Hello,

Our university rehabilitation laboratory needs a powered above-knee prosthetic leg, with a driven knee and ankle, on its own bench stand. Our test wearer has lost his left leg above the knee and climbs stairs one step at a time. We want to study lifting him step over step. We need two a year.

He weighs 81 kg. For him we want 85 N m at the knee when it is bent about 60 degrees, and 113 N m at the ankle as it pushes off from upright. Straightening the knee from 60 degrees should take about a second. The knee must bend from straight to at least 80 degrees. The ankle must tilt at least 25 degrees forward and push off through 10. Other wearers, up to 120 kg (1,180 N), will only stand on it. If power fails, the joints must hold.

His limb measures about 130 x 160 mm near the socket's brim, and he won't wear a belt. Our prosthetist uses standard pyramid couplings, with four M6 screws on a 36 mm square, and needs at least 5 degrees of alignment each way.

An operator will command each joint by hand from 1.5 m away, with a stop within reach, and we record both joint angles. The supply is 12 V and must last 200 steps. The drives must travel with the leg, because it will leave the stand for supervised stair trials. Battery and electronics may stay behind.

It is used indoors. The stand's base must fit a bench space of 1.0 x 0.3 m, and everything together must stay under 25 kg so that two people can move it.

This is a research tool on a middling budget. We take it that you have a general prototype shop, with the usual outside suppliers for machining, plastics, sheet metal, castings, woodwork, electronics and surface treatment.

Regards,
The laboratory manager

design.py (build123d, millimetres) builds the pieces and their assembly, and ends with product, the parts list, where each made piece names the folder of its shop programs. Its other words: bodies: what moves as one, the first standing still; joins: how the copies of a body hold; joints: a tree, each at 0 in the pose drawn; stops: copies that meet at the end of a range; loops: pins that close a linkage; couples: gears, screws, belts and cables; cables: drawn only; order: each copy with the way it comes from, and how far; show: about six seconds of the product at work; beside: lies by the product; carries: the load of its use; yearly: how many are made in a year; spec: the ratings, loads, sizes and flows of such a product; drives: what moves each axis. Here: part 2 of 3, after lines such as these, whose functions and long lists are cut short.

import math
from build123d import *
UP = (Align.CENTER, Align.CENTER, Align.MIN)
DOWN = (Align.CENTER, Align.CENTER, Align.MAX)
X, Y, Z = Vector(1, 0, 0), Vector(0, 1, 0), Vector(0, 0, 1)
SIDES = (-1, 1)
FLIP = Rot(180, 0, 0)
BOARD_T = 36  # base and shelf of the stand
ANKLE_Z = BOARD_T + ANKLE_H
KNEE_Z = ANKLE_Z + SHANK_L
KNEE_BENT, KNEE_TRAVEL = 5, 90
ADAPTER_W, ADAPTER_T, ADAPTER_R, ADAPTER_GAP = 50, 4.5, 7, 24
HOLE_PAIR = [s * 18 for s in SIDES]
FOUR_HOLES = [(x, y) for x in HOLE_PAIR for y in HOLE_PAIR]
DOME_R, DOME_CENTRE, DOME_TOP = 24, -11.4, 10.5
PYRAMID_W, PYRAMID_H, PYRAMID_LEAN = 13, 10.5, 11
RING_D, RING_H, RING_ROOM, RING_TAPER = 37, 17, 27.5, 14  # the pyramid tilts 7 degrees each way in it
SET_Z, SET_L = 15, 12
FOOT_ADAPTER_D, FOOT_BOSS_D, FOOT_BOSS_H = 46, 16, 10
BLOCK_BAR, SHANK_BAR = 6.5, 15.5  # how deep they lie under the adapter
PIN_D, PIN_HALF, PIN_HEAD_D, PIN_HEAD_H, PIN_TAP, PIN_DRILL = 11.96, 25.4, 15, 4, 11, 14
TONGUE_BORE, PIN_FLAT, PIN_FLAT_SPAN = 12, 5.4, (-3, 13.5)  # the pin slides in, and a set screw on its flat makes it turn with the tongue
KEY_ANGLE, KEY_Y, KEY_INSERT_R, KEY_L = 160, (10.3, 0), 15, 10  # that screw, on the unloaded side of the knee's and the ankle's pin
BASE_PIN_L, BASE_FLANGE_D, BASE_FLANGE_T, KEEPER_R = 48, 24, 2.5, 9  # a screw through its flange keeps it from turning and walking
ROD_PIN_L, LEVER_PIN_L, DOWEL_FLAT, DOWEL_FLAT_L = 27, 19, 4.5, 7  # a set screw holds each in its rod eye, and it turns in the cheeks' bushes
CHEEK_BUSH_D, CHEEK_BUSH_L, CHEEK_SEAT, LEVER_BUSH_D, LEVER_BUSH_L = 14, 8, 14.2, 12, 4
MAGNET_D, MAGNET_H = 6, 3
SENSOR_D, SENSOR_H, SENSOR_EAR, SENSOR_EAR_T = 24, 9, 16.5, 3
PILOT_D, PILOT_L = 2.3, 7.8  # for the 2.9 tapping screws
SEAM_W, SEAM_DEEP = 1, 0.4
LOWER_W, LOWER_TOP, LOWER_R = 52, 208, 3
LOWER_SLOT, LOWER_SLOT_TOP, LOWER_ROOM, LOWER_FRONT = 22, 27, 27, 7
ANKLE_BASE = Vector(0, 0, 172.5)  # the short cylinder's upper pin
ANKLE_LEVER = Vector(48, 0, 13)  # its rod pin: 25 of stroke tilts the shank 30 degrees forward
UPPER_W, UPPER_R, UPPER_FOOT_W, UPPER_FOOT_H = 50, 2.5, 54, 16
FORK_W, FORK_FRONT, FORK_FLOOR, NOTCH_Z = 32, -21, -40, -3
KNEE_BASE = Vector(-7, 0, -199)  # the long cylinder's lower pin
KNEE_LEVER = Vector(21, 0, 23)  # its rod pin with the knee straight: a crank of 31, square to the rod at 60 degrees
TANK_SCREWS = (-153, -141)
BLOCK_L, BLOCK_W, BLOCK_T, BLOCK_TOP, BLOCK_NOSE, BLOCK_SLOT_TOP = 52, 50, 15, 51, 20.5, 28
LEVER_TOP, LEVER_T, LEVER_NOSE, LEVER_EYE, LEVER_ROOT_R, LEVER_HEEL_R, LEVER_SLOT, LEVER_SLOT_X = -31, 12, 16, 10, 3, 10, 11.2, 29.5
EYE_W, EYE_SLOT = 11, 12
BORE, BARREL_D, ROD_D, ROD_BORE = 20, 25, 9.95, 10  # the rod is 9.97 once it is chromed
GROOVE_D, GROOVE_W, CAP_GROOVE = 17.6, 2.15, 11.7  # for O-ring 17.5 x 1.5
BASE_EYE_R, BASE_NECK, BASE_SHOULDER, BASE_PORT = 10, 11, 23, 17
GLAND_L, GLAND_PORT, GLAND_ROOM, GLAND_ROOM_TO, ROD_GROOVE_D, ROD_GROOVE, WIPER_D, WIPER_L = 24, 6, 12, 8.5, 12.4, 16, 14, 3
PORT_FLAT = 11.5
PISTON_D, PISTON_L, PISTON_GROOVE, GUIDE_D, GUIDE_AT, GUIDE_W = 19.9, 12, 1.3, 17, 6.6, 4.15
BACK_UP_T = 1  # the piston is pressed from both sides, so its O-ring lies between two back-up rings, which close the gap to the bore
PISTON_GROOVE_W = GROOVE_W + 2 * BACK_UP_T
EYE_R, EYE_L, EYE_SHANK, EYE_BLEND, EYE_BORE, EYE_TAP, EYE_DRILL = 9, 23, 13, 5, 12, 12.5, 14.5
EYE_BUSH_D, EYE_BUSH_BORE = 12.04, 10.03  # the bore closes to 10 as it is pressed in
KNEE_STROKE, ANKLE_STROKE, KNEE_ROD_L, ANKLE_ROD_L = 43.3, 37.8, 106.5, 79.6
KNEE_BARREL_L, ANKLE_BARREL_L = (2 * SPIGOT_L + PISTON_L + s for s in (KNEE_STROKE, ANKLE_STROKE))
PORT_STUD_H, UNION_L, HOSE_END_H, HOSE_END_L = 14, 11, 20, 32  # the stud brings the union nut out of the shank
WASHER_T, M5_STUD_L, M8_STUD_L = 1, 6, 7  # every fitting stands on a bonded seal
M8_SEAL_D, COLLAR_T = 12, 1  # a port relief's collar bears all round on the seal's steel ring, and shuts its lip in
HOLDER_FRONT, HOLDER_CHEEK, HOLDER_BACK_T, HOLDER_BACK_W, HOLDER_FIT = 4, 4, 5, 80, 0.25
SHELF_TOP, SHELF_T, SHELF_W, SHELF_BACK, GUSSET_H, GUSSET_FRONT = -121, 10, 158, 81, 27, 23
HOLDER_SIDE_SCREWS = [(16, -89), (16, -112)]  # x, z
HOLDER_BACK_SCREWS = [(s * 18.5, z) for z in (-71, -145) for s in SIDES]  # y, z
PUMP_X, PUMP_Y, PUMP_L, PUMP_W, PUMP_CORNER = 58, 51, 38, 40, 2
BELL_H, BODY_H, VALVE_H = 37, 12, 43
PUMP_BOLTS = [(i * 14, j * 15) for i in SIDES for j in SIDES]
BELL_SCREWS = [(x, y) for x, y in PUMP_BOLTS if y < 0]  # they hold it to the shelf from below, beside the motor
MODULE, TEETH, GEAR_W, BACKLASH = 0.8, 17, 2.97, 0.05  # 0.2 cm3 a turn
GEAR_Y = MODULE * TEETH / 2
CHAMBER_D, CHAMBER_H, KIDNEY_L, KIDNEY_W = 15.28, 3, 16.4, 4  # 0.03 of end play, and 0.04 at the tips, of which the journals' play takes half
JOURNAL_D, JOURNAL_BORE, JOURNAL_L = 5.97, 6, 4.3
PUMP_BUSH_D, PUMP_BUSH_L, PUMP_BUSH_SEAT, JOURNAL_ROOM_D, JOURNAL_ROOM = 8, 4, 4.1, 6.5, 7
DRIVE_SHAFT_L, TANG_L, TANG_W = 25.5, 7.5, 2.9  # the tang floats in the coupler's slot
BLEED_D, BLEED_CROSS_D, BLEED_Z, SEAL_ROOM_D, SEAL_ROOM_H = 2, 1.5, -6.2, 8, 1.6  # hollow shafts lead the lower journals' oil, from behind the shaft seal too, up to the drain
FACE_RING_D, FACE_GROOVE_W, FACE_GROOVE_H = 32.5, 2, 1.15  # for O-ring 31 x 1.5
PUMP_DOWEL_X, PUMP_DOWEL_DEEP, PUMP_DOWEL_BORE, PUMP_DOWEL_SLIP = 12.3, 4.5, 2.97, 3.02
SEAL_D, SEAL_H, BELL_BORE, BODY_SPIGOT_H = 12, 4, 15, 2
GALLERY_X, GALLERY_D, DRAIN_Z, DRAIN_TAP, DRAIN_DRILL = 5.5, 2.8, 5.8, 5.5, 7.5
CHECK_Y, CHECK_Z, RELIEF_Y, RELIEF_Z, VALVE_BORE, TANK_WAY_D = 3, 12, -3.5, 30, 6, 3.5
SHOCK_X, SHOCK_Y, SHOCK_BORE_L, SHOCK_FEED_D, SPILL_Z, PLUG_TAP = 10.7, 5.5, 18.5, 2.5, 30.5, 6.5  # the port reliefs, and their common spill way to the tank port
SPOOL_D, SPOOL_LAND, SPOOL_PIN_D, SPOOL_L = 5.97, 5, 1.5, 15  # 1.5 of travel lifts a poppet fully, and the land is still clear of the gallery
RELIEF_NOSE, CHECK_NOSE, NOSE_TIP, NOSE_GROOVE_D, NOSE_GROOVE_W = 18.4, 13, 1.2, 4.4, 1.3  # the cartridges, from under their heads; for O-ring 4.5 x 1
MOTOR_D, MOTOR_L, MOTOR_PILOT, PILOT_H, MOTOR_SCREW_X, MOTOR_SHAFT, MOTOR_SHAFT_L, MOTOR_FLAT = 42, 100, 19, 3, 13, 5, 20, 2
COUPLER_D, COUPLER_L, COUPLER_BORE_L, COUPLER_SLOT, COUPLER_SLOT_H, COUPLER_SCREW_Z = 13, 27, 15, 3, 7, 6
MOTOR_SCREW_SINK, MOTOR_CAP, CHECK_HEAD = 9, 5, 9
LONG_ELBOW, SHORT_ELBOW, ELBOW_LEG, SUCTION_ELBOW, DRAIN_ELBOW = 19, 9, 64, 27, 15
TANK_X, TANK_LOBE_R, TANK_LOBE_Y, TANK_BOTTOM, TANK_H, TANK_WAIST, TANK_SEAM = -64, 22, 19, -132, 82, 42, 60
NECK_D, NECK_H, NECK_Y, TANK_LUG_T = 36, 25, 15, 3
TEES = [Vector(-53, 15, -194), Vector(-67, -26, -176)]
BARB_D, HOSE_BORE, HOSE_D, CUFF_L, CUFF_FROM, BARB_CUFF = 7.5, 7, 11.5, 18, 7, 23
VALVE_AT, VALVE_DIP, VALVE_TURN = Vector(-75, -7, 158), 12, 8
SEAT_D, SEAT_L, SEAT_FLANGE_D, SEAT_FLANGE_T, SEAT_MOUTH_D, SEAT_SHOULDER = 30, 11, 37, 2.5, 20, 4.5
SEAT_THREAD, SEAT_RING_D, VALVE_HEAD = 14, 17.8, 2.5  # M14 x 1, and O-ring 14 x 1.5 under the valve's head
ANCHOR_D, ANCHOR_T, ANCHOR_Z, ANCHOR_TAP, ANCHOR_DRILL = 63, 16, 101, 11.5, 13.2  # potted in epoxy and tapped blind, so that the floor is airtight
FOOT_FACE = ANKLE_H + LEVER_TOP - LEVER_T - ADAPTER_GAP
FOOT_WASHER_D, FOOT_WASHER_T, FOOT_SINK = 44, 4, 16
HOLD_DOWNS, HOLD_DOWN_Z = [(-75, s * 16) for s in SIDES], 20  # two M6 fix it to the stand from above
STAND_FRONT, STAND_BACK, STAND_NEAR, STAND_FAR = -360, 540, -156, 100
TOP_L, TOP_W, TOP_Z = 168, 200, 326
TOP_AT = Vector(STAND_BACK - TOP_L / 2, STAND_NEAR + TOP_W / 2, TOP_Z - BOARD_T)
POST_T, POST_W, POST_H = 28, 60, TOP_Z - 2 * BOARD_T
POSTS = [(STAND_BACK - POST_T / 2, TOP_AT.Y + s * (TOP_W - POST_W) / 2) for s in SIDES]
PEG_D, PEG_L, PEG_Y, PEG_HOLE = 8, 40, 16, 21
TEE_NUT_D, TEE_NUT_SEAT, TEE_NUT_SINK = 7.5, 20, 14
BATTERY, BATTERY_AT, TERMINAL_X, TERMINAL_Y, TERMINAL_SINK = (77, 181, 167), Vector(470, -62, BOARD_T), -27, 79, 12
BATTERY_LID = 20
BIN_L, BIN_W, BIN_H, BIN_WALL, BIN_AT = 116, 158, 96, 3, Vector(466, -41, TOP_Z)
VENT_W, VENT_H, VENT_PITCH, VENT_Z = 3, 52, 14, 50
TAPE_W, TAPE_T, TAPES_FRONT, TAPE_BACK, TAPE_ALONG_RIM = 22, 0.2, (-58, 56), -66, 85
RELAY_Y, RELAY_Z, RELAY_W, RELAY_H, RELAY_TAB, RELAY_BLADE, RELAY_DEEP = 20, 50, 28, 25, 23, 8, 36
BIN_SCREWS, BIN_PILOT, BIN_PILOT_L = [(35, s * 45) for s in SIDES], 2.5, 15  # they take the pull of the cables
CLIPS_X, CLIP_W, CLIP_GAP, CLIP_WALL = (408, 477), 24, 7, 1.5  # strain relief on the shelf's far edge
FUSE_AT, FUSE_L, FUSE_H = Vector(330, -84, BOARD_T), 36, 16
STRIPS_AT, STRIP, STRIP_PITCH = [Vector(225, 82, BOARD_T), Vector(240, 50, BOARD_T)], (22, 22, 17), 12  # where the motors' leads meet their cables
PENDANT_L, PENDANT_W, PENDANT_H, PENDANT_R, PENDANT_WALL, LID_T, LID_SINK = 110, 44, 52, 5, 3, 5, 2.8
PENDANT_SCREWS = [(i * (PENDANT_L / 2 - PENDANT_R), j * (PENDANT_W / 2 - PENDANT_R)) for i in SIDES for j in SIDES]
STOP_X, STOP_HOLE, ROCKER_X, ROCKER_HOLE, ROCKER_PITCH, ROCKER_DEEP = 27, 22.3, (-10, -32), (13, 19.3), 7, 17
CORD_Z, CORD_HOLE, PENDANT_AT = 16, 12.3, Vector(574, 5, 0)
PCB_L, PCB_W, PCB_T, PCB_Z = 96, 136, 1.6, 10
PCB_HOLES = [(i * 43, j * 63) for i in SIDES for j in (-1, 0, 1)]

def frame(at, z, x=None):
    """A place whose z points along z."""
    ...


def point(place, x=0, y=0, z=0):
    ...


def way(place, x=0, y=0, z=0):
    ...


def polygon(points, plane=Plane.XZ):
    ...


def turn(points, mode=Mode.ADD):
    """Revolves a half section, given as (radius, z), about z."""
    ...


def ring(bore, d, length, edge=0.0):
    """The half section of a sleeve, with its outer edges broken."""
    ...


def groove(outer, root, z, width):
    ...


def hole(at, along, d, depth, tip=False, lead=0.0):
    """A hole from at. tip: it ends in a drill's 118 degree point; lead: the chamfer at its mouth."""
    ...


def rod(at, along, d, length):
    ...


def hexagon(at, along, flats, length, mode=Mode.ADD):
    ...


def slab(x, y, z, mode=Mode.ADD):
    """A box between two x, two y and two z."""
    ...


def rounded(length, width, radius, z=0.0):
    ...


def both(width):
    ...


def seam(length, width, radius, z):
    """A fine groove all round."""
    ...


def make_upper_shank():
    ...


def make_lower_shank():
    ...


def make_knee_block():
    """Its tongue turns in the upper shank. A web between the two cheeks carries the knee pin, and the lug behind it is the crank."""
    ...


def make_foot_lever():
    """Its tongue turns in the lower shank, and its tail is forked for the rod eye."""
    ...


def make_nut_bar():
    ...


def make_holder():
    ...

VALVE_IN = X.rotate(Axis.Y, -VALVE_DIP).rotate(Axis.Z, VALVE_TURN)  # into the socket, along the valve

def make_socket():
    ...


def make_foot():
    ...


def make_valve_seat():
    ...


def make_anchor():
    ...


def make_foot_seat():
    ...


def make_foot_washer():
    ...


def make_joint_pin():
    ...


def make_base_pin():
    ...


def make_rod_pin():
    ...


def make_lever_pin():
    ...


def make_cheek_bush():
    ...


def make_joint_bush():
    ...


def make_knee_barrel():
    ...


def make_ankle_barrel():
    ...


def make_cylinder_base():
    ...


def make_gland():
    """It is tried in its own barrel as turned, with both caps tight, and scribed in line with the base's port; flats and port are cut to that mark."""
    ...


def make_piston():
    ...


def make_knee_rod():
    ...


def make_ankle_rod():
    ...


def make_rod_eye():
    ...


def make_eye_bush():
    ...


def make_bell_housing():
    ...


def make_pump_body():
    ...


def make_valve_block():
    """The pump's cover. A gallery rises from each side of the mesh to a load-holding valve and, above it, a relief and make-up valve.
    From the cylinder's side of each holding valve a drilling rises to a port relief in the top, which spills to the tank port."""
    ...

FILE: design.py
def gear_teeth():
    """Involute teeth of 20 degrees; the first stands on +x."""
    pitch = MODULE * TEETH / 2
    base, tip, root = pitch * math.cos(math.radians(20)), pitch + MODULE, pitch - 1.25 * MODULE
    involute = lambda r: math.tan(math.acos(base / r)) - math.acos(base / r)
    half = lambda r: (math.pi * MODULE / 2 - BACKLASH) / (2 * pitch) + involute(pitch) - involute(max(r, base))
    polar = lambda r, a: (r * math.cos(a), r * math.sin(a))
    radii = [base + (tip - base) * k / 3 for k in range(4)]
    with BuildSketch() as sketch:
        with BuildLine():
            for k in range(TEETH):
                middle, gap = 2 * math.pi * k / TEETH, math.pi / TEETH
                for s in SIDES:
                    Line(polar(root, middle + s * half(root)), polar(base, middle + s * half(base)))
                    Spline([polar(r, middle + s * half(r)) for r in radii])
                ThreePointArc(polar(tip, middle - half(tip)), polar(tip, middle), polar(tip, middle + half(tip)))
                ThreePointArc(polar(root, middle + half(root)), polar(root, middle + gap), polar(root, middle + 2 * gap - half(root)))
        make_face()
    return sketch.sketch


def gear_shaft(below):
    return [(r, z - below) for r, z in ring(0, JOURNAL_D, below + GEAR_W + JOURNAL_L, 0.3)]


def make_drive_gear():
    with BuildPart() as part:
        extrude(gear_teeth(), GEAR_W)
        turn(gear_shaft(DRIVE_SHAFT_L))
        hole(Z * (GEAR_W + JOURNAL_L), -Z, BLEED_D, GEAR_W + JOURNAL_L - BLEED_Z + 1, tip=True)
        hole(Z * BLEED_Z, X, BLEED_CROSS_D, JOURNAL_D)
        for s in SIDES:
            slab((s * TANG_W / 2, s * JOURNAL_D), both(2 * JOURNAL_D), (-DRIVE_SHAFT_L, TANG_L - DRIVE_SHAFT_L), Mode.SUBTRACT)
    return part.part


def make_idler_gear():
    with BuildPart() as part:
        extrude(gear_teeth(), GEAR_W)
        turn(gear_shaft(JOURNAL_L))
        hole(-Z * JOURNAL_L, Z, BLEED_D, GEAR_W + 2 * JOURNAL_L)
    return part.part


def make_coupler():
    with BuildPart() as part:
        turn(ring(0, COUPLER_D, COUPLER_L, 0.4))
        hole((0, 0, 0), Z, MOTOR_SHAFT, COUPLER_BORE_L)
        hole((0, 0, 0), Z, MOTOR_SHAFT - 0.2, COUPLER_BORE_L + 0.5, tip=True)
        hole((COUPLER_D / 2, 0, COUPLER_SCREW_Z), -X, 4, COUPLER_D / 2 - 1)
        slab(both(COUPLER_SLOT), both(2 * COUPLER_D), (COUPLER_L - COUPLER_SLOT_H, COUPLER_L), Mode.SUBTRACT)
    return part.part


SPOOL_END = [(SPOOL_D / 2, SPOOL_LAND / 2 - 0.2), (SPOOL_D / 2 - 0.2, SPOOL_LAND / 2), (SPOOL_PIN_D / 2, SPOOL_LAND / 2), (SPOOL_PIN_D / 2, SPOOL_L / 2), (0, SPOOL_L / 2)]


def make_pilot_spool():
    """Pressure on one side pushes it over, and its pin opens the other side's holding valve, as far as the pump's flow asks."""
    with BuildPart() as part:
        turn([*[(r, -z) for r, z in SPOOL_END[::-1]], *SPOOL_END])
    return part.part


# ================================================================ Stand, bin, pendant and board
PEGS = [(x, y + s * PEG_Y) for x, y in POSTS for s in SIDES]
BIN_PILOTS = [BIN_AT + Vector(x, y) - TOP_AT for x, y in BIN_SCREWS]


def make_base_board():
    with BuildPart() as part:
        slab((STAND_FRONT, STAND_BACK), (STAND_NEAR, STAND_FAR), (0, BOARD_T))
        for x, y in HOLD_DOWNS:
            hole((x, y, 0), Z, TEE_NUT_D, BOARD_T)
            hole((x, y, 0), Z, TEE_NUT_SEAT, TEE_NUT_SINK)
        for x, y in PEGS:
            hole((x, y, BOARD_T), -Z, PEG_D + 0.1, PEG_HOLE)
    return part.part


def make_shelf():
    with BuildPart() as part:
        Box(TOP_L, TOP_W, BOARD_T, align=UP)
        for x, y in PEGS:
            hole((x - TOP_AT.X, y - TOP_AT.Y, 0), Z, PEG_D + 0.1, PEG_HOLE)
        for at in BIN_PILOTS:
            hole(at, -Z, BIN_PILOT, BIN_PILOT_L, tip=True)
    return part.part


def make_post():
    with BuildPart() as part:
        Box(POST_T, POST_W, POST_H, align=UP)
        for s in SIDES:
            hole((0, s * PEG_Y, 0), Z, PEG_D + 0.1, PEG_HOLE, tip=True)
            hole((0, s * PEG_Y, POST_H), -Z, PEG_D + 0.1, PEG_HOLE, tip=True)
    return part.part


def make_bin():
    with BuildPart() as part:
        extrude(rounded(BIN_L, BIN_W, 4), BIN_H)
        extrude(rounded(BIN_L - 2 * BIN_WALL, BIN_W - 2 * BIN_WALL, 1.5, BIN_WALL), BIN_H, mode=Mode.SUBTRACT)
        with BuildSketch(Plane.XZ):
            with Locations((0, VENT_Z)):
                with GridLocations(VENT_PITCH, 0, 5, 1):
                    SlotOverall(VENT_H, VENT_W, rotation=90)
        extrude(amount=BIN_W, both=True, mode=Mode.SUBTRACT)
        for x, y in PCB_HOLES:
            rod((x, y, 0), Z, 9, PCB_Z)
            hole((x, y, PCB_Z), -Z, 4, 6.5)
        for x, y in BIN_SCREWS:
            hole((x, y, 0), Z, 4, BIN_WALL)
        hole((BIN_L / 2, RELAY_Y, RELAY_Z + RELAY_TAB), -X, 4.5, BIN_WALL)
    return part.part


def make_pendant():
    """Open at the back, z = 0; the stop button and the rockers sit in its face."""
    inner = PENDANT_H - PENDANT_WALL
    with BuildPart() as part:
        extrude(rounded(PENDANT_L, PENDANT_W, PENDANT_R), PENDANT_H)
        chamfer(part.faces().sort_by(Axis.Z)[-1].edges(), 1.5)
        extrude(rounded(PENDANT_L - 2 * PENDANT_WALL, PENDANT_W - 2 * PENDANT_WALL, PENDANT_R - PENDANT_WALL), inner, mode=Mode.SUBTRACT)
        for x, y in PENDANT_SCREWS:
            rod((x, y, 0), Z, 8, inner)
            hole((x, y, 0), Z, PILOT_D, PILOT_L + 0.5)
        hole((STOP_X, 0, inner), Z, STOP_HOLE, PENDANT_WALL)
        with Locations([(x, 0, inner) for x in ROCKER_X]):
            Box(*ROCKER_HOLE, PENDANT_WALL, align=UP, mode=Mode.SUBTRACT)
        hole((-PENDANT_L / 2, 0, CORD_Z), X, CORD_HOLE, PENDANT_WALL)
    return part.part


def make_pendant_lid():
    with BuildPart() as part:
        extrude(rounded(PENDANT_L, PENDANT_W, PENDANT_R), LID_T)
        for x, y in PENDANT_SCREWS:
            hole((x, y, 0), Z, 3.2, LID_T)
            hole((x, y, 0), Z, 6.2, LID_SINK)
    return part.part


def make_driver_board():
    with BuildPart() as part:
        Box(PCB_L, PCB_W, PCB_T, align=UP)
        for x, y in PCB_HOLES:
            hole((x, y, 0), Z, 3.2, PCB_T)
    return part.part


# ================================================================ Bought units
def pyramid(z):
    """The dome and the upturned pyramid of a male adapter, above its plate."""
    with BuildPart() as part:
        with Locations((0, 0, DOME_CENTRE)):
            Sphere(DOME_R)
        slab(both(ADAPTER_W), both(ADAPTER_W), (z, DOME_TOP), Mode.INTERSECT)
        with BuildSketch(Plane.XY.offset(DOME_TOP)):
            Rectangle(PYRAMID_W, PYRAMID_W)
        extrude(amount=PYRAMID_H, taper=-PYRAMID_LEAN)
    return part.part


def four_hole_plate():
    extrude(rounded(ADAPTER_W, ADAPTER_W, ADAPTER_R), ADAPTER_T)
    for x, y in FOUR_HOLES:
        hole((x, y, ADAPTER_T), -Z, 6.4, ADAPTER_T, lead=3.52)


def make_pyramid_adapter():
    with BuildPart() as part:
        four_hole_plate()
        add(pyramid(ADAPTER_T))
    return part.part


def make_foot_adapter():
    with BuildPart() as part:
        Cylinder(FOOT_ADAPTER_D / 2, ADAPTER_T, align=UP)
        rod((0, 0, 0), -Z, FOOT_BOSS_D, FOOT_BOSS_H)
        add(pyramid(ADAPTER_T))
        hole(-Z * FOOT_BOSS_H, Z, 10, FOOT_BOSS_H + DOME_TOP)
    return part.part


# The four set screws of a receiver, each square to a face of the pyramid: the middle of its hexagon socket's face
SET_TIP = PYRAMID_W / 2 + (SET_Z - DOME_TOP) * math.tan(math.radians(PYRAMID_LEAN))
SET_SCREWS = [Rot(0, 0, a) * Pos(SET_TIP, 0, ADAPTER_GAP - SET_Z) * Rot(0, 90 - PYRAMID_LEAN, 0) * Pos(0, 0, SET_L) for a in range(0, 360, 90)]


def make_receiver():
    with BuildPart() as part:
        four_hole_plate()
        Cylinder(RING_D / 2, RING_H, align=UP)
        with Locations((0, 0, ADAPTER_GAP - DOME_CENTRE)):
            Sphere(DOME_R, mode=Mode.SUBTRACT)
        extrude(rounded(RING_ROOM, RING_ROOM, 5), RING_H, taper=RING_TAPER, mode=Mode.SUBTRACT)
        for place in SET_SCREWS:
            hole(point(place, z=2), way(place, z=-1), 8, SET_L + 1)
    return part.part


def make_suction_valve():
    """It lets air out only; the poppet in its bore is left out"""
    with BuildPart() as part:
        Cylinder(SEAT_THREAD / 2, SEAT_L - SEAT_SHOULDER, align=UP)
        Cylinder(SEAT_MOUTH_D / 2 - 0.2, VALVE_HEAD, align=DOWN)
        hexagon(-Z * VALVE_HEAD, Z, 8, 4, Mode.SUBTRACT)
        hole((0, 0, 0), Z, 3, SEAT_L)
    return part.part


def make_distal_pad():
    with BuildPart() as part:
        Cylinder(ANCHOR_D / 2, 6, align=UP)
        fillet(part.edges().sort_by(Axis.Z)[-1], 3)
    return part.part


def make_angle_sensor():
    with BuildPart() as part:
        with BuildSketch():
            SlotCenterToCenter(2 * SENSOR_EAR, 8)
        extrude(amount=SENSOR_EAR_T)
        Cylinder(SENSOR_D / 2, SENSOR_H, align=UP)
        hole((0, 0, 0), Z, PIN_HEAD_D + 2.5, PIN_HEAD_H + 1.2)
        for s in SIDES:
            hole((s * SENSOR_EAR, 0, 0), Z, 3.2, SENSOR_EAR_T)
    return part.part


def make_motor_case():
    """Its face is at z = 0: two M4 on 26, pilot 19."""
    with BuildPart() as part:
        Cylinder(MOTOR_D / 2, MOTOR_L, align=DOWN)
        chamfer(part.edges().sort_by(Axis.Z)[0], 1.5)
        turn(groove(MOTOR_D, MOTOR_D - 2 * SEAM_DEEP, MOTOR_CAP - MOTOR_L, SEAM_W), Mode.SUBTRACT)
        Cylinder(MOTOR_PILOT / 2, PILOT_H, align=UP)
        hole(Z * PILOT_H, -Z, MOTOR_SHAFT + 0.04, MOTOR_L)
        hole(-Z * 12, -Z, 27, MOTOR_L - 24)
        for s in SIDES:
            hole((s * MOTOR_SCREW_X, 0, 0), -Z, 4, 9)
            slab((s * 12 - 0.4, s * 12 + 0.4), both(5), (-MOTOR_L - 6, -MOTOR_L))
    return part.part


def make_motor_rotor():
    with BuildPart() as part:
        rod(Z * MOTOR_SHAFT_L, -Z, MOTOR_SHAFT - 0.02, MOTOR_SHAFT_L + MOTOR_L - 4)
        rod(-Z * 12.2, -Z, 26, MOTOR_L - 42)
        rod(-Z * 12.2, -Z, 13, MOTOR_L - 24.4)
        slab((MOTOR_FLAT, MOTOR_SHAFT), both(MOTOR_SHAFT), (MOTOR_SHAFT_L - 13, MOTOR_SHAFT_L), Mode.SUBTRACT)
    return part.part


def cartridge(length):
    """What lies under a cartridge's head: M8 x 1, a neck with cross holes, and a hollow nose that is sealed in the reamed bore."""
    d, at = VALVE_BORE - 0.05, NOSE_TIP - length
    neck = at + NOSE_GROOVE_W
    turn([(0, -length), (d / 2 - 0.2, -length), (d / 2, 0.2 - length), *groove(d, NOSE_GROOVE_D, at - NOSE_GROOVE_W / 2, NOSE_GROOVE_W), (d / 2, neck), (2.5, neck),
          (2.5, -M8_STUD_L), (4, -M8_STUD_L), (4, 0), (0, 0)])
    hole(-Z * length, Z, 3, 6)
    hole((-3, 0, 4.2 - length), X, 2, 6)


def make_check_valve():
    """Its poppet sits in the nose, so that neck and outlet both lie on the cylinder's side."""
    with BuildPart() as part:
        cartridge(CHECK_NOSE)
        hexagon((0, 0, 0), Z, 12, CHECK_HEAD)
        hole(Z * CHECK_HEAD, -Z, 8, 7)
        hole(Z * CHECK_HEAD, -Z, 3, CHECK_HEAD + CHECK_NOSE)
    return part.part


def make_relief_valve():
    """The gallery enters round its neck, and the tank port lies before its nose."""
    with BuildPart() as part:
        cartridge(RELIEF_NOSE)
        turn([(0, 0), (6.5, 0), (6.5, 4), (5.5, 5), (0, 5)])
        hexagon(Z * 5, -Z, 5, 3.5, Mode.SUBTRACT)
    return part.part


def make_port_relief():
    """The cylinder's oil stands at its nose and spills from its neck; the screw in its head opens it by hand."""
    with BuildPart() as part:
        cartridge(RELIEF_NOSE)
        rod((0, 0, 0), Z, M8_SEAL_D, COLLAR_T)
        hexagon(Z * COLLAR_T, Z, 10, 3)
        rod((0, 0, 0), Z, 6, 5)
        hexagon(Z * 5, -Z, 3, 2, Mode.SUBTRACT)
    return part.part


def stud_elbow(thread, height):
    """A sealed stud along z, with a square corner at that height from which the leg runs along x."""
    rod((0, 0, 0), -Z, thread, M8_STUD_L if thread > 5 else M5_STUD_L)
    hexagon((0, 0, 0), Z, thread + 4, 4)
    rod((0, 0, 0), Z, 7, height)
    with Locations((0, 0, height)):
        Sphere(4.5)
    rod(Z * height, X, 7, 8)
    hexagon((8, 0, height), X, 11, 14)


def oil_way(height, leg):
    hole(Z * height, -Z, 2.5, height + M8_STUD_L)
    hole((-1.5, 0, height), X, 3, leg + 1.5)


def pressure_elbow(height):
    with BuildPart() as part:
        stud_elbow(8, height)
        rod(Z * height, X, 7, 26)
        rod((24, 0, height), X, 10.5, ELBOW_LEG - 24)
        oil_way(height, ELBOW_LEG)
    return part.part


def barbed_elbow(thread, height):
    with BuildPart() as part:
        stud_elbow(thread, height)
        rod((22, 0, height), X, BARB_D, CUFF_L - 2)
        oil_way(height, 20 + CUFF_L)
    return part.part


def make_port_stud():
    """Straight, so that a socket tightens it in the shank's window: M5 below, an M8 x 1 cone above."""
    with BuildPart() as part:
        rod((0, 0, 0), -Z, 5, M5_STUD_L)
        hexagon((0, 0, 0), Z, 9, PORT_STUD_H)
        rod(Z * PORT_STUD_H, Z, 8, M8_STUD_L)
        hole(-Z * M5_STUD_L, Z, 2.2, M5_STUD_L + PORT_STUD_H + M8_STUD_L)
    return part.part


def make_hose_end():
    """Union nut, bent tube and crimped ferrule, which points along x."""
    with BuildPart() as part:
        with BuildLine(Plane.XZ) as tube:
            FilletPolyline((0, M8_STUD_L), (0, HOSE_END_H), (HOSE_END_L, HOSE_END_H), radius=8)
        with BuildSketch(Plane.XY.offset(M8_STUD_L)):
            Circle(2.5)
        sweep(path=tube.line)
        hexagon((0, 0, 0), Z, 11, UNION_L)
        hole((0, 0, 0), Z, 8, M8_STUD_L)
        rod((12, 0, HOSE_END_H), X, 10.5, HOSE_END_L - 12)
        with BuildSketch(Plane.XY.offset(M8_STUD_L)):
            Circle(1.25)
        sweep(path=tube.line, mode=Mode.SUBTRACT)
    return part.part


def tank_shape(wall):
    radius = TANK_LOBE_R - wall
    with BuildPart() as part:
        with BuildSketch(Plane.XY.offset(TANK_WAIST)):
            SlotCenterToCenter(2 * TANK_LOBE_Y, 2 * radius + 1, rotation=90)
        extrude(amount=TANK_H - TANK_WAIST - wall)
        fillet(part.faces().sort_by(Axis.Z)[-1].edges(), 11 - wall)
        for s in SIDES:
            with Locations((0, s * TANK_LOBE_Y, wall)):
                Cone(radius - 5, radius, 5, align=UP)
            rod((0, s * TANK_LOBE_Y, wall + 5), Z, 2 * radius, TANK_WAIST - 4)
        rod((0, NECK_Y, TANK_WAIST), Z, NECK_D - 2 * wall, TANK_H - TANK_WAIST + NECK_H + wall)
    return part.part


def make_reservoir():
    """Two lobes with an outlet each, and a lug for two screws."""
    wall, lug = 1.5, -UPPER_W / 2 - TANK_X
    with BuildPart() as part:
        add(tank_shape(0))
        with BuildSketch(Plane.XY.offset(TANK_SEAM)):  # the bead where its halves are welded
            SlotCenterToCenter(2 * TANK_LOBE_Y, 2 * TANK_LOBE_R + 2.5, rotation=90)
        extrude(amount=1.5)
        rod((0, NECK_Y, TANK_H + 5), Z, NECK_D + 2, 3)
        slab((lug - TANK_LUG_T, lug), both(18), (TANK_SCREWS[0] - TANK_BOTTOM - 7, 28))
        slab((0, lug), both(8), (5, 28))
        for tee in TEES:
            rod((tee.X - TANK_X, tee.Y, 0), -Z, BARB_D, 16)
        add(tank_shape(wall), mode=Mode.SUBTRACT)
        for tee in TEES:
            hole((tee.X - TANK_X, tee.Y, -16), Z, 5, 20)
        for z in TANK_SCREWS:
            hole((lug, 0, z - TANK_BOTTOM), -X, 4.5, TANK_LUG_T)
    return part.part


def make_reservoir_cap():
    with BuildPart() as part:
        turn([(NECK_D / 2, -9), (22.5, -9), (22.5, -6), (20.5, -2), (19, 2), (15, 2), (15, 7), (0.5, 7), (0.5, 0), (NECK_D / 2, 0)])
        slab(both(26), both(5), (7, 9))
        with Locations((0, 0, 1)):
            with PolarLocations(15, 12):
                Box(2, 1.5, 5.5, align=UP)
    return part.part


def make_tee():
    arm = CUFF_FROM + CUFF_L - 3
    with BuildPart() as part:
        rod(-Y * arm, Y, BARB_D, 2 * arm)
        rod((0, 0, 0), Z, BARB_D, arm)
        Box(10, 2 * CUFF_FROM, 10)
        hole(-Y * arm, Y, 5, 2 * arm)
        hole((0, 0, 0), Z, 4.5, arm)
    return part.part


def make_hose_clamp():
    with BuildPart() as part:
        Cylinder(HOSE_D / 2 + 0.7, 6)
        slab((HOSE_D / 2, HOSE_D / 2 + 5), both(8), both(6))
        hexagon((HOSE_D / 2 + 2.7, 4, 0), Y, 5, 4)
        Cylinder(HOSE_D / 2 - 0.15, 6, mode=Mode.SUBTRACT)
    return part.part


def make_battery():
    length, width, height = BATTERY
    with BuildPart() as part:
        extrude(rounded(length, width, 3), height)
        for s in SIDES:
            with Locations((TERMINAL_X - 1, s * (TERMINAL_Y + 1), height)):
                Box(24, 24, TERMINAL_SINK, align=DOWN, mode=Mode.SUBTRACT)
            hole((TERMINAL_X, s * TERMINAL_Y, height - TERMINAL_SINK), -Z, 5, 10)
        seam(length, width, 3, height - BATTERY_LID)
        # in the lid: the vents' cover, and a rib between the terminals
        slab((-10, 28), both(width - 24), (height - 1, height), Mode.SUBTRACT)
        slab((-8, 26), both(width - 28), (height - 1, height - 0.3))
        for s in SIDES:
            slab((TERMINAL_X + s * 2, TERMINAL_X + s * 8), both(2 * TERMINAL_Y - 36), (height - 3, height), Mode.SUBTRACT)
    return part.part


def make_ring_lug():
    with BuildPart() as part:
        Cylinder(5, 1, align=UP)
        slab((-14, 0), both(5), (0, 1))
        rod((-12, 0, 2), -X, 6.5, 13)
        hole((0, 0, 0), Z, 5.3, 1)
    return part.part


def make_fuse_holder():
    with BuildPart() as part:
        extrude(rounded(FUSE_L, 22, 5), FUSE_H)
        fillet(part.faces().sort_by(Axis.Z)[-1].edges(), 3)
    return part.part


def make_terminal_strip():
    length, width, height = STRIP
    with BuildPart() as part:
        Box(length, width, height - 6, align=UP)
        with GridLocations(length / 2, STRIP_PITCH, 2, 2):
            Cylinder(4, height, align=UP)
            with Locations((0, 0, height)):
                Cylinder(2.5, 4, align=DOWN, mode=Mode.SUBTRACT)
    return part.part


def make_stop_switch():
    """The panel's outer face is at z = 0."""
    with BuildPart() as part:
        turn([(0, -PENDANT_WALL - 8), (11, -PENDANT_WALL - 8), (11, 0), (14.5, 0), (14.5, 7), (9, 7), (9, 13), (19, 15), (19, 20), (13, 24), (0, 25)])
    return part.part


def make_stop_contacts():
    with BuildPart() as part:
        Box(30, 30, 36, align=DOWN)
        hole((0, 0, 0), -Z, 22, 8)
    return part.part


def make_relay():
    """It stands on z = 0 with its tab along x. Blade 30 is toward the tab, 87 opposite, and the coil's two at the sides."""
    with BuildPart() as part:
        Box(RELAY_W, RELAY_W, RELAY_H, align=UP)
        slab((0, RELAY_TAB + 7), both(14), (0, 2))
        hole(X * RELAY_TAB, Z, 4.5, 2)
        with PolarLocations(RELAY_BLADE, 4):
            Box(0.8, 6.3, RELAY_DEEP, align=UP)
    return part.part


def make_cable_clip():
    with BuildPart() as part:
        Box(CLIP_W + 2 * CLIP_WALL, 16, CLIP_GAP + 2 * CLIP_WALL, align=UP)
        slab(both(CLIP_W), both(16), (CLIP_WALL, CLIP_WALL + CLIP_GAP), Mode.SUBTRACT)
    return part.part


def make_rocker():
    with BuildPart() as part:
        Box(19, 12.7, 11, align=DOWN)
        for s in SIDES:  # sprung arms catch behind the wall
            slab((s * 7.8, s * 9.5), both(12.7), (-10, 1 - PENDANT_WALL), Mode.SUBTRACT)
            extrude(polygon([(s * 8.8, -10), (s * 9.5, -10), (s * 10.1, -PENDANT_WALL), (s * 9.4, -PENDANT_WALL)]), 3, both=True)
        with GridLocations(ROCKER_PITCH, 0, 3, 1):
            Box(0.8, 4.8, ROCKER_DEEP, align=DOWN)
        Box(21, 15, 2, align=UP)
        extrude(polygon([(-8, 2), (8, 2), (8, 5), (0, 3), (-8, 5)]), 5, both=True)
    return part.part


def tape(reach, along_rim=0):
    """From the bin's rim, at the origin, down to the shelf's edge at that reach along x; its upper end is folded in, or runs on along the rim."""
    t = TAPE_T
    under = [*([(-along_rim, 0)] if along_rim else [(-BIN_WALL, -15), (-BIN_WALL, 0)]), (0, 0), (reach, -BIN_H), (reach, 2 - BIN_H - BOARD_T)]
    over = [*([(-along_rim, t)] if along_rim else [(-BIN_WALL - t, -15), (-BIN_WALL - t, t)]), (t, t), (reach + t, t - BIN_H), (reach + t, 2 - BIN_H - BOARD_T)]
    with BuildPart() as part:
        extrude(polygon(under + over[::-1]), TAPE_W / 2, both=True)
    return part.part


def make_tee_nut():
    """Its prongs are left out"""
    with BuildPart() as part:
        turn([(3, -1.5), (9.5, -1.5), (9.5, 0), (TEE_NUT_D / 2 + 0.02, 0), (TEE_NUT_D / 2 + 0.02, 9), (3, 9)])
    return part.part


# ================================================================ Standard parts
def sleeve(bore, d, length, edge=0.0):
    with BuildPart() as part:
        turn(ring(bore, d, length, edge))
    return part.part


def insert(d, length):
    with BuildPart() as part:
        turn([(r, -z) for r, z in ring(d, d + 1, length)])
    return part.part


def o_ring(bore, cord=1.5):
    with BuildPart() as part:
        Torus((bore + cord) / 2, cord / 2)
    return part.part


def screw(d, length, head, key):
    """head: its half section from the shank outward, ending on its top face."""
    with BuildPart() as part:
        turn([(0, -length), (d / 2 - 0.5, -length), (d / 2, 0.5 - length), *head, (0, head[-1][1])])
        hexagon(Z * head[-1][1], -Z, key, 0.4 * d, Mode.SUBTRACT)
    return part.part


def cap_screw(d, length):
    head, key = {4: (7, 3), 6: (10, 5), 10: (16, 8)}[d]
    return screw(d, length, [(d / 2, 0), (head / 2, 0), (head / 2, 0.9 * d), (head / 2 - 0.1 * d, d)], key)


def countersunk(d, length):
    return screw(d, length, [(d / 2, -0.62 * d), (1.12 * d, 0)], d - 2)


def button(d, length):
    return screw(d, length, [(d / 2, 0), (0.95 * d, 0), (0.95 * d, 0.1 * d), (0.75 * d, 0.35 * d), (0.4 * d, 0.55 * d)], {3: 2, 4: 2.5, 5: 3}[d])


def set_screw(d, length):
    return screw(d, length, [(d / 2, 0)], d / 2)


def nut(d, flats, height):
    with BuildPart() as part:
        hexagon((0, 0, 0), Z, flats, height)
        hole((0, 0, 0), Z, d, height)
    return part.part


def cable_gland():
    with BuildPart() as part:
        turn([(3.5, -8), (6, -8), (6, 5.5), (8.4, 5.5), (8.4, 16), (6, 22), (3.5, 22)])
        hexagon((0, 0, 0), Z, 15, 3.5)
        hole((0, 0, 0), Z, 7, 3.5)
    return part.part


def tapping_screw(d, length):
    head, high = 0.95 * d, 0.83 * d
    with BuildPart() as part:
        turn([(0, -length), (0.1 * d, -length), (d / 2, 0.8 * d - length), (d / 2, 0), (head, 0), (head, 0.58 * high), (0.65 * head, high), (0, high)])
        for a in (0, 90):
            with Locations(Pos(0, 0, high) * Rot(0, 0, a)):
                Box(3, 0.7, 1.4, align=DOWN, mode=Mode.SUBTRACT)
    return part.part


# ================================================================ Places
FOOT, ANKLE, KNEE = Pos(0, 0, BOARD_T), Pos(0, 0, ANKLE_Z), Pos(0, 0, KNEE_Z)
THIGH = KNEE * Rot(0, KNEE_BENT, 0)
JOINTS, SLOTS, WIDTHS = (KNEE, ANKLE), (FORK_W, LOWER_SLOT), (UPPER_W, LOWER_W)
ALONG_Y = Rot(-90, 0, 0)  # turns a piece's z to +y
PINS = [tongue * Rot(0, -KEY_ANGLE, 0) * ALONG_Y for tongue in (THIGH, ANKLE)]
KEYS = [p * frame((0, 0, y), X) for p, y in zip(PINS, KEY_Y)]

MALES = [THIGH * Pos(0, 0, BLOCK_TOP), ANKLE * Pos(0, 0, LOWER_TOP)]
FOOT_MALE = FOOT * Pos(0, 0, FOOT_FACE)
RECEIVERS = [male * Pos(0, 0, ADAPTER_GAP) * FLIP for male in (*MALES, FOOT_MALE)]
BAR_FACES = [(MALES[0], BLOCK_BAR), (MALES[1], SHANK_BAR), (RECEIVERS[1], SHANK_BAR)]  # knee block, lower shank, upper shank

BASE_PINS = [point(KNEE, *KNEE_BASE), point(ANKLE, *ANKLE_BASE)]
ROD_PINS = [point(THIGH, *KNEE_LEVER), point(ANKLE, *ANKLE_LEVER)]
BASE_FLANGES = [frame(p + Y * UPPER_W / 2, Y, X) for p in BASE_PINS]
STROKE_WAYS = [(b - a).normalized() for a, b in zip(BASE_PINS, ROD_PINS)]
PORT_WAYS = [Y.cross(STROKE_WAYS[0]), STROKE_WAYS[1].cross(Y)]
CYLINDERS = [frame(*place) for place in zip(BASE_PINS, STROKE_WAYS, PORT_WAYS)]
EYES = [frame(*place) for place in zip(ROD_PINS, STROKE_WAYS, PORT_WAYS)]
GLANDS = [c * Pos(0, 0, BASE_SHOULDER + length) for c, length in zip(CYLINDERS, (KNEE_BARREL_L, ANKLE_BARREL_L))]
RODS = [e * Pos(0, 0, -EYE_L - length) for e, length in zip(EYES, (KNEE_ROD_L, ANKLE_ROD_L))]
PISTONS = [r * Pos(0, 0, -PISTON_L) for r in RODS]
# knee base, ankle base, knee gland, ankle gland
PORT_STUDS = [frame(point(place, PORT_FLAT + WASHER_T, 0, z), way(place, x=1), leg) for place, z, leg in (
    (CYLINDERS[0], BASE_PORT, -STROKE_WAYS[0]), (CYLINDERS[1], BASE_PORT, -Y - STROKE_WAYS[1]), (GLANDS[0], GLAND_PORT, STROKE_WAYS[0] - Y * 0.2), (GLANDS[1], GLAND_PORT, -Y))]
HOSE_ENDS = [stud * Pos(0, 0, PORT_STUD_H) for stud in PORT_STUDS]

OUTWARD = (1, -1)  # the ankle's unit is on the outer side
UNITS = [KNEE * Pos(PUMP_X, s * PUMP_Y, SHELF_TOP) * Rot(0, 0, 90 + 90 * s) for s in OUTWARD]
BODIES = [u * Pos(0, 0, BELL_H) for u in UNITS]
VALVES = [b * Pos(0, 0, BODY_H) for b in BODIES]
MOTORS = [u * Pos(0, GEAR_Y, -SHELF_T) for u in UNITS]

DRIVE_GEARS = [v * Pos(0, GEAR_Y, -(CHAMBER_H + GEAR_W) / 2) for v in VALVES]
IDLERS = [g * Pos(0, -2 * GEAR_Y, 0) * Rot(0, 0, 180 / TEETH) for g in DRIVE_GEARS]
COUPLERS = [u * Pos(0, GEAR_Y, 0) for u in UNITS]


def pump_ports(y, z):
    """Front and back of the knee's valve block, then of the ankle's."""
    return [frame(point(v, 0, y, z) + X * s * (PUMP_L / 2 + WASHER_T), X * s, Y) for v in VALVES for s in SIDES]


def tank_ports(z, lean):
    return [frame(point(v, 0, -PUMP_W / 2 - WASHER_T, z), Y * s, (-Z).rotate(Axis.Y, lean)) for v, s in zip(VALVES, OUTWARD)]


CHECKS, RELIEFS = pump_ports(CHECK_Y, CHECK_Z), pump_ports(RELIEF_Y, RELIEF_Z)
PORT_RELIEFS = [v * Pos(s * SHOCK_X, SHOCK_Y, VALVE_H + WASHER_T) for v in VALVES for s in SIDES]
SPILL_PLUGS = [v * frame((PUMP_L / 2, SHOCK_Y, SPILL_Z), X) for v in VALVES]
FRONT_ELBOWS = [frame(point(c, z=CHECK_HEAD + WASHER_T), -X, Y * s - Z) for c, s in zip(CHECKS[::2], OUTWARD)]
BACK_ELBOWS = [frame(point(c, z=CHECK_HEAD + WASHER_T), X, leg) for c, leg in zip(CHECKS[1::2], (-Z - Y * 0.4, -Z - Y * 0.3))]
SUCTIONS, DRAINS = tank_ports(RELIEF_Z, 22), tank_ports(DRAIN_Z, 10)
M8_FITTINGS, M5_FITTINGS = [*CHECKS, *RELIEFS, *FRONT_ELBOWS, *BACK_ELBOWS, *SUCTIONS, *PORT_RELIEFS], [*PORT_STUDS, *DRAINS]
TANK = KNEE * Pos(TANK_X, 0, TANK_BOTTOM)
TEE_PLACES = [KNEE * Pos(tee) for tee in TEES]
DROP_LENGTHS = [TANK_BOTTOM - 1 - tee.Z - CUFF_FROM for tee in TEES]
# hose ends on the four tee arms (lower tee first, far arm first), then on the two suction and the two drain elbows
CUFFS = [*[frame(point(t, y=s * CUFF_FROM), Y * s, -X if k else -X - Z) for k, t in enumerate(TEE_PLACES) for s in OUTWARD],
         *[frame(point(e, BARB_CUFF, 0, SUCTION_ELBOW), way(e, x=1), way(e, z=1)) for e in SUCTIONS], *[frame(point(e, BARB_CUFF, 0, DRAIN_ELBOW), way(e, x=1), X) for e in DRAINS]]
CLAMPS = [*[c * Pos(0, 0, 7) for c in CUFFS], *[t * Pos(0, 0, CUFF_FROM + z) for t, length in zip(TEE_PLACES, DROP_LENGTHS) for z in (10, length - 5)]]

HOLDER_SCREWS = [*[(frame(point(KNEE, x, s * UPPER_W / 2, z), Y * s), HOLDER_CHEEK) for s in SIDES for x, z in HOLDER_SIDE_SCREWS],
                 *[(frame(point(KNEE, UPPER_W / 2, y, z), X), HOLDER_BACK_T) for y, z in HOLDER_BACK_SCREWS]]
TANK_SEATS = [frame(point(KNEE, -UPPER_W / 2, 0, z), -X) for z in TANK_SCREWS]
SENSORS = [j * Pos(0, w / 2, 0) * ALONG_Y for j, w in zip(JOINTS, WIDTHS)]
VALVE_SEAT = THIGH * frame(VALVE_AT, VALVE_IN)
BIN = Pos(BIN_AT)
PCB = BIN * Pos(0, 0, PCB_Z)
RELAY = BIN * frame((BIN_L / 2 - BIN_WALL, RELAY_Y, RELAY_Z), -X, Z)
CLIPS = [frame((x, STAND_NEAR + TOP_W, TOP_Z - BOARD_T / 2), Y, X) for x in CLIPS_X]
LID = Pos(PENDANT_AT) * Rot(0, 0, -90)
PENDANT = LID * Pos(0, 0, LID_T)
STOP = PENDANT * Pos(STOP_X, 0, PENDANT_H)
ROCKERS = [PENDANT * frame((x, 0, PENDANT_H), Z, Y) for x in ROCKER_X]
CORD_GLAND = PENDANT * frame((-PENDANT_L / 2, 0, CORD_Z), -X, Z)
TERMINALS = [Pos(BATTERY_AT + Vector(TERMINAL_X, s * TERMINAL_Y, BATTERY[2] - TERMINAL_SINK)) for s in SIDES]  # plus, minus

if __name__ == "__main__":
    pyramid_adapter, receiver, adapter_screw, socket_screw = make_pyramid_adapter(), make_receiver(), countersunk(6, 16), countersunk(6, 40)
    m3_insert, m4_insert, m5_insert, alignment_screw, nut_bar, shank_screw = insert(3, 5), insert(4, 5), insert(5, 7), set_screw(8, SET_L), make_nut_bar(), countersunk(6, 25)
    joint_pin, joint_bush, pin_washer, m5_button = make_joint_pin(), make_joint_bush(), sleeve(5.3, 15, 1.2), button(5, 10)
    magnet, sensor, small_screw = sleeve(0, MAGNET_D, MAGNET_H), make_angle_sensor(), tapping_screw(2.9, 9.5)
    base, gland, piston, rod_eye, eye_bush = make_cylinder_base(), make_gland(), make_piston(), make_rod_eye(), make_eye_bush()
    bore_ring, rod_ring, face_ring, nose_ring, back_up_ring = o_ring(17.5), o_ring(10), o_ring(31), o_ring(4.5, 1), sleeve(GROOVE_D, BORE, BACK_UP_T)
    guide_ring, wiper, shaft_seal = sleeve(GUIDE_D, BORE - 0.03, 4), sleeve(ROD_D - 0.3, WIPER_D + 0.2, WIPER_L), sleeve(JOURNAL_D - 0.3, SEAL_D + 0.2, SEAL_H)
    base_pin, cheek_bush, pump_dowel, shuttle = make_base_pin(), make_cheek_bush(), sleeve(0, 3, 8, 0.3), sleeve(0, 2, 10, 0.2)
    lever_bush, pump_bush = sleeve(EYE_BUSH_BORE, LEVER_BUSH_D + 0.04, LEVER_BUSH_L, 0.3), sleeve(JOURNAL_BORE + 0.01, PUMP_BUSH_D + 0.04, PUMP_BUSH_L, 0.3)
    port_relief, port_stud, bell_screw, m4_washer = make_port_relief(), make_port_stud(), cap_screw(4, 20), sleeve(4.3, 9, 0.8)
    tee_nut, hold_down, m6_washer = make_tee_nut(), cap_screw(6, 45), sleeve(6.4, 12, 1.6)
    bell, body, valve_block, drive_gear, idler = make_bell_housing(), make_pump_body(), make_valve_block(), make_drive_gear(), make_idler_gear()
    coupler, spool, motor, rotor, check, relief = make_coupler(), make_pilot_spool(), make_motor_case(), make_motor_rotor(), make_check_valve(), make_relief_valve()
    pump_bolt, motor_screw, m4_set_screw, holder_screw, tank_screw, board_screw = cap_screw(4, 65), cap_screw(4, 45), set_screw(4, 4), countersunk(5, 12), button(4, 8), button(3, 6)
    front_elbow, back_elbow, hose_end = pressure_elbow(LONG_ELBOW), pressure_elbow(SHORT_ELBOW), make_hose_end()
    suction_elbow, drain_elbow, tee, clamp, cuff = barbed_elbow(8, SUCTION_ELBOW), barbed_elbow(5, DRAIN_ELBOW), make_tee(), make_hose_clamp(), sleeve(HOSE_BORE, HOSE_D, CUFF_L)
    post, peg, rocker, lug, strip = make_post(), sleeve(0, PEG_D, PEG_L, 1), make_rocker(), make_ring_lug(), make_terminal_strip()
    m8_seal, m5_seal = sleeve(8.3, M8_SEAL_D, WASHER_T), sleeve(5.3, 9, WASHER_T)
    front_tape = tape(BIN_AT.X - BIN_L / 2 - STAND_BACK + TOP_L)

    assembly = Compound(children=[
        Location() * make_base_board(),  # Base board-1
        *[Pos(x, y, BOARD_T) * post for x, y in POSTS],  # Post
        *[Pos(x, y, z - PEG_L / 2) * peg for z in (BOARD_T, TOP_AT.Z) for x, y in PEGS],  # Wood dowel
        Pos(TOP_AT) * make_shelf(),  # Shelf-1
        Pos(BATTERY_AT) * make_battery(),  # Battery-1
        *[t * lug for t in TERMINALS],  # Ring lug
        *[t * Pos(0, 0, 1) * m5_button for t in TERMINALS],  # Terminal screw
        Pos(FUSE_AT) * make_fuse_holder(),  # Fuse holder-1
        *[Pos(at) * strip for at in STRIPS_AT],  # Terminal strip
        BIN * make_bin(),  # Bin-1
        *[BIN * Pos(-BIN_L / 2, y, BIN_H) * Rot(0, 0, 180) * front_tape for y in TAPES_FRONT],  # Front tape
        BIN * Pos(BIN_L / 2, TAPE_BACK, BIN_H) * tape(STAND_BACK - BIN_AT.X - BIN_L / 2, TAPE_ALONG_RIM),  # Back tape-1
        *[PCB * Pos(x, y) * m3_insert for x, y in PCB_HOLES],  # Board insert
        PCB * make_driver_board(),  # Driver board-1
        *[PCB * Pos(x, y, PCB_T) * board_screw for x, y in PCB_HOLES],  # Board screw
        RELAY * make_relay(),  # Relay-1
        RELAY * Pos(RELAY_TAB, 0, -BIN_WALL) * FLIP * button(4, 10),  # Relay screw-1
        RELAY * Pos(RELAY_TAB, 0, 2) * nut(4, 7, 3.2),  # Relay nut-1
        *[BIN * Pos(x, y, BIN_WALL) * tapping_screw(3.5, 16) for x, y in BIN_SCREWS],  # Bin screw
        *[c * make_cable_clip() for c in CLIPS],  # Cable clip

        PENDANT * make_pendant(),  # Pendant-1
        LID * make_pendant_lid(),  # Pendant lid-1
        *[LID * Pos(x, y, LID_SINK) * FLIP * small_screw for x, y in PENDANT_SCREWS],  # Lid screw
        STOP * make_stop_switch(),  # Stop button-1
        STOP * Pos(0, 0, -PENDANT_WALL) * make_stop_contacts(),  # Stop contacts-1
        *[r * rocker for r in ROCKERS],  # Rocker switch
        CORD_GLAND * cable_gland(),  # Cable gland-1
        CORD_GLAND * Pos(0, 0, -PENDANT_WALL) * FLIP * nut(12, 17, 4),  # Gland nut-1

        FOOT * make_foot(),  # Foot-1
        *[Pos(x, y, TEE_NUT_SINK) * tee_nut for x, y in HOLD_DOWNS],  # Tee nut
        *[FOOT * Pos(x, y, HOLD_DOWN_Z) * m6_washer for x, y in HOLD_DOWNS],  # Stand washer
        *[FOOT * Pos(x, y, HOLD_DOWN_Z + 1.6) * hold_down for x, y in HOLD_DOWNS],  # Stand screw
        FOOT_MALE * make_foot_seat(),  # Foot seat-1
        FOOT * Pos(0, 0, FOOT_SINK - FOOT_WASHER_T) * make_foot_washer(),  # Foot washer-1
        FOOT * Pos(0, 0, FOOT_SINK - FOOT_WASHER_T) * FLIP * cap_screw(10, 35),  # Foot bolt-1
        FOOT_MALE * make_foot_adapter(),  # Foot adapter-1
        ANKLE * make_foot_lever(),  # Foot lever-1
        ANKLE * make_lower_shank(),  # Lower shank-1
        KNEE * make_upper_shank(),  # Upper shank-1
        THIGH * make_knee_block(),  # Knee block-1
        THIGH * make_socket(),  # Socket-1
        THIGH * Pos(0, 0, ANCHOR_Z) * make_anchor(),  # Anchor-1
        THIGH * Pos(0, 0, ANCHOR_Z + ANCHOR_T) * make_distal_pad(),  # Distal pad-1
        VALVE_SEAT * make_valve_seat(),  # Valve seat-1
        VALVE_SEAT * Pos(0, 0, SEAT_SHOULDER) * make_suction_valve(),  # Suction valve-1
        VALVE_SEAT * Pos(0, 0, SEAT_SHOULDER + FACE_GROOVE_H / 2) * o_ring(SEAT_THREAD),  # Seat O-ring-1
        *[m * pyramid_adapter for m in MALES],  # Pyramid adapter
        *[r * receiver for r in RECEIVERS],  # Receiver
        *[r * s * alignment_screw for r in RECEIVERS for s in SET_SCREWS],  # Alignment screw
        *[f * Pos(x, 0, -under) * nut_bar for f, under in BAR_FACES for x in HOLE_PAIR],  # Nut bar
        *[f * Pos(x, y, ADAPTER_T) * adapter_screw for f in (MALES[0], RECEIVERS[2]) for x, y in FOUR_HOLES],  # Adapter screw
        *[f * Pos(x, y, ADAPTER_T) * shank_screw for f, _ in BAR_FACES[1:] for x, y in FOUR_HOLES],  # Shank screw
        *[RECEIVERS[0] * Pos(x, y, ADAPTER_T) * socket_screw for x, y in FOUR_HOLES],  # Socket screw

        *[p * joint_pin for p in PINS],  # Joint pin
        KEYS[0] * Pos(0, 0, KEY_INSERT_R) * m3_insert,  # Key insert-1
        *[k * Pos(0, 0, PIN_FLAT + KEY_L) * set_screw(3, KEY_L) for k in KEYS],  # Key screw
        *[j * frame(Y * s * w / 2, Y * s) * joint_bush for j, w in zip(JOINTS, SLOTS) for s in SIDES],  # Joint bush
        *[j * frame(-Y * PIN_HALF, -Y) * pin_washer for j in JOINTS],  # Pin washer
        *[j * frame(-Y * (PIN_HALF + 1.2), -Y) * m5_button for j in JOINTS],  # Pin screw
        *[j * ALONG_Y * Pos(0, 0, PIN_HALF + PIN_HEAD_H - MAGNET_H) * magnet for j in JOINTS],  # Magnet
        *[s * sensor for s in SENSORS],  # Angle sensor
        *[s * Pos(t * SENSOR_EAR, 0, SENSOR_EAR_T) * small_screw for s in SENSORS for t in SIDES],  # Sensor screw

        *[c * base for c in CYLINDERS],  # Cylinder base
        CYLINDERS[0] * Pos(0, 0, BASE_SHOULDER) * make_knee_barrel(),  # Knee barrel-1
        CYLINDERS[1] * Pos(0, 0, BASE_SHOULDER) * make_ankle_barrel(),  # Ankle barrel-1
        *[g * gland for g in GLANDS],  # Gland
        *[p * piston for p in PISTONS],  # Piston
        RODS[0] * make_knee_rod(),  # Knee rod-1
        RODS[1] * make_ankle_rod(),  # Ankle rod-1
        *[e * rod_eye for e in EYES],  # Rod eye
        *[c * ALONG_Y * Pos(0, 0, -EYE_W / 2) * eye_bush for c in CYLINDERS],  # Eye bush
        *[f * base_pin for f in BASE_FLANGES],  # Base pin
        *[f * Pos(KEEPER_R, 0, BASE_FLANGE_T) * small_screw for f in BASE_FLANGES],  # Keeper screw
        EYES[0] * ALONG_Y * make_rod_pin(),  # Rod pin-1
        EYES[1] * ALONG_Y * make_lever_pin(),  # Lever pin-1
        *[e * frame(X * (DOWEL_FLAT + 4), X) * m4_set_screw for e in EYES],  # Eye screw
        *[frame(ROD_PINS[0] + Y * s * EYE_SLOT / 2, Y * s) * cheek_bush for s in SIDES],  # Cheek bush
        *[frame(ROD_PINS[1] + Y * s * LEVER_SLOT / 2, Y * s) * lever_bush for s in SIDES],  # Lever bush
        *[c * Pos(0, 0, BASE_SHOULDER + CAP_GROOVE + GROOVE_W / 2) * bore_ring for c in CYLINDERS],  # Base O-ring
        *[g * Pos(0, 0, -CAP_GROOVE - GROOVE_W / 2) * bore_ring for g in GLANDS],  # Gland O-ring
        *[p * Pos(0, 0, PISTON_GROOVE + PISTON_GROOVE_W / 2) * bore_ring for p in PISTONS],  # Piston O-ring
        *[p * Pos(0, 0, PISTON_GROOVE + z) * back_up_ring for p in PISTONS for z in (0, PISTON_GROOVE_W - BACK_UP_T)],  # Back-up ring
        *[p * Pos(0, 0, GUIDE_AT + (GUIDE_W - 4) / 2) * guide_ring for p in PISTONS],  # Guide ring
        *[g * Pos(0, 0, ROD_GROOVE + GROOVE_W / 2) * rod_ring for g in GLANDS],  # Rod O-ring
        *[g * Pos(0, 0, GLAND_L - WIPER_L) * wiper for g in GLANDS],  # Wiper
        *[p * port_stud for p in PORT_STUDS],  # Port stud
        *[h * hose_end for h in HOSE_ENDS],  # Hose end

        KNEE * make_holder(),  # Holder-1
        *[p * m5_insert for p, _ in HOLDER_SCREWS],  # Holder insert
        *[p * Pos(0, 0, t) * holder_screw for p, t in HOLDER_SCREWS],  # Holder screw
        *[m * motor for m in MOTORS],  # Motor
        *[m * rotor for m in MOTORS],  # Motor rotor
        *[c * coupler for c in COUPLERS],  # Coupler
        *[c * frame((MOTOR_FLAT + 4, 0, COUPLER_SCREW_Z), X) * m4_set_screw for c in COUPLERS],  # Coupler screw
        *[u * bell for u in UNITS],  # Bell housing
        *[u * Pos(x, y, -SHELF_T) * FLIP * m4_washer for u in UNITS for x, y in BELL_SCREWS],  # Bell washer
        *[u * Pos(x, y, -SHELF_T - 0.8) * FLIP * bell_screw for u in UNITS for x, y in BELL_SCREWS],  # Bell screw
        *[u * Pos(s * MOTOR_SCREW_X, GEAR_Y, BELL_H - MOTOR_SCREW_SINK) * motor_screw for u in UNITS for s in SIDES],  # Motor screw
        *[b * body for b in BODIES],  # Pump body
        *[b * Pos(0, GEAR_Y, -BODY_SPIGOT_H) * shaft_seal for b in BODIES],  # Shaft seal
        *[v * Pos(0, s * GEAR_Y, z) * pump_bush for v in VALVES for z in (-CHAMBER_H - PUMP_BUSH_SEAT, PUMP_BUSH_SEAT - PUMP_BUSH_L) for s in SIDES],  # Pump bush
        *[g * drive_gear for g in DRIVE_GEARS],  # Drive gear
        *[g * idler for g in IDLERS],  # Idler gear
        *[v * Pos(0, 0, -FACE_GROOVE_H / 2) * face_ring for v in VALVES],  # Pump O-ring
        *[v * Pos(s * PUMP_DOWEL_X, 0, -4) * pump_dowel for v in VALVES for s in SIDES],  # Pump dowel
        *[v * valve_block for v in VALVES],  # Valve block
        *[v * Pos(x, y, VALVE_H) * pump_bolt for v in VALVES for x, y in PUMP_BOLTS],  # Pump bolt
        *[v * frame((0, CHECK_Y, CHECK_Z), X) * spool for v in VALVES],  # Pilot spool
        *[v * frame((-5, RELIEF_Y, RELIEF_Z), X) * shuttle for v in VALVES],  # Shuttle pin
        *[c * check for c in CHECKS],  # Check valve
        *[r * relief for r in RELIEFS],  # Relief valve
        *[r * port_relief for r in PORT_RELIEFS],  # Port relief
        *[p * m4_set_screw for p in SPILL_PLUGS],  # Spill plug
        *[c * Pos(0, 0, NOSE_TIP - length) * nose_ring for row, length in ((RELIEFS, RELIEF_NOSE), (CHECKS, CHECK_NOSE), (PORT_RELIEFS, RELIEF_NOSE)) for c in row],  # Nose O-ring
        *[e * front_elbow for e in FRONT_ELBOWS],  # Front elbow
        *[e * back_elbow for e in BACK_ELBOWS],  # Back elbow
        *[e * suction_elbow for e in SUCTIONS],  # Suction elbow
        *[e * drain_elbow for e in DRAINS],  # Drain elbow
        *[f * Pos(0, 0, -WASHER_T) * m8_seal for f in M8_FITTINGS],  # M8 bonded seal
        *[f * Pos(0, 0, -WASHER_T) * m5_seal for f in M5_FITTINGS],  # M5 bonded seal

        TANK * make_reservoir(),  # Reservoir-1
        TANK * Pos(0, NECK_Y, TANK_H + NECK_H) * make_reservoir_cap(),  # Reservoir cap-1
        *[s * m4_insert for s in TANK_SEATS],  # Reservoir insert
        *[s * Pos(0, 0, TANK_LUG_T) * tank_screw for s in TANK_SEATS],  # Reservoir screw
        *[t * tee for t in TEE_PLACES],  # Tee
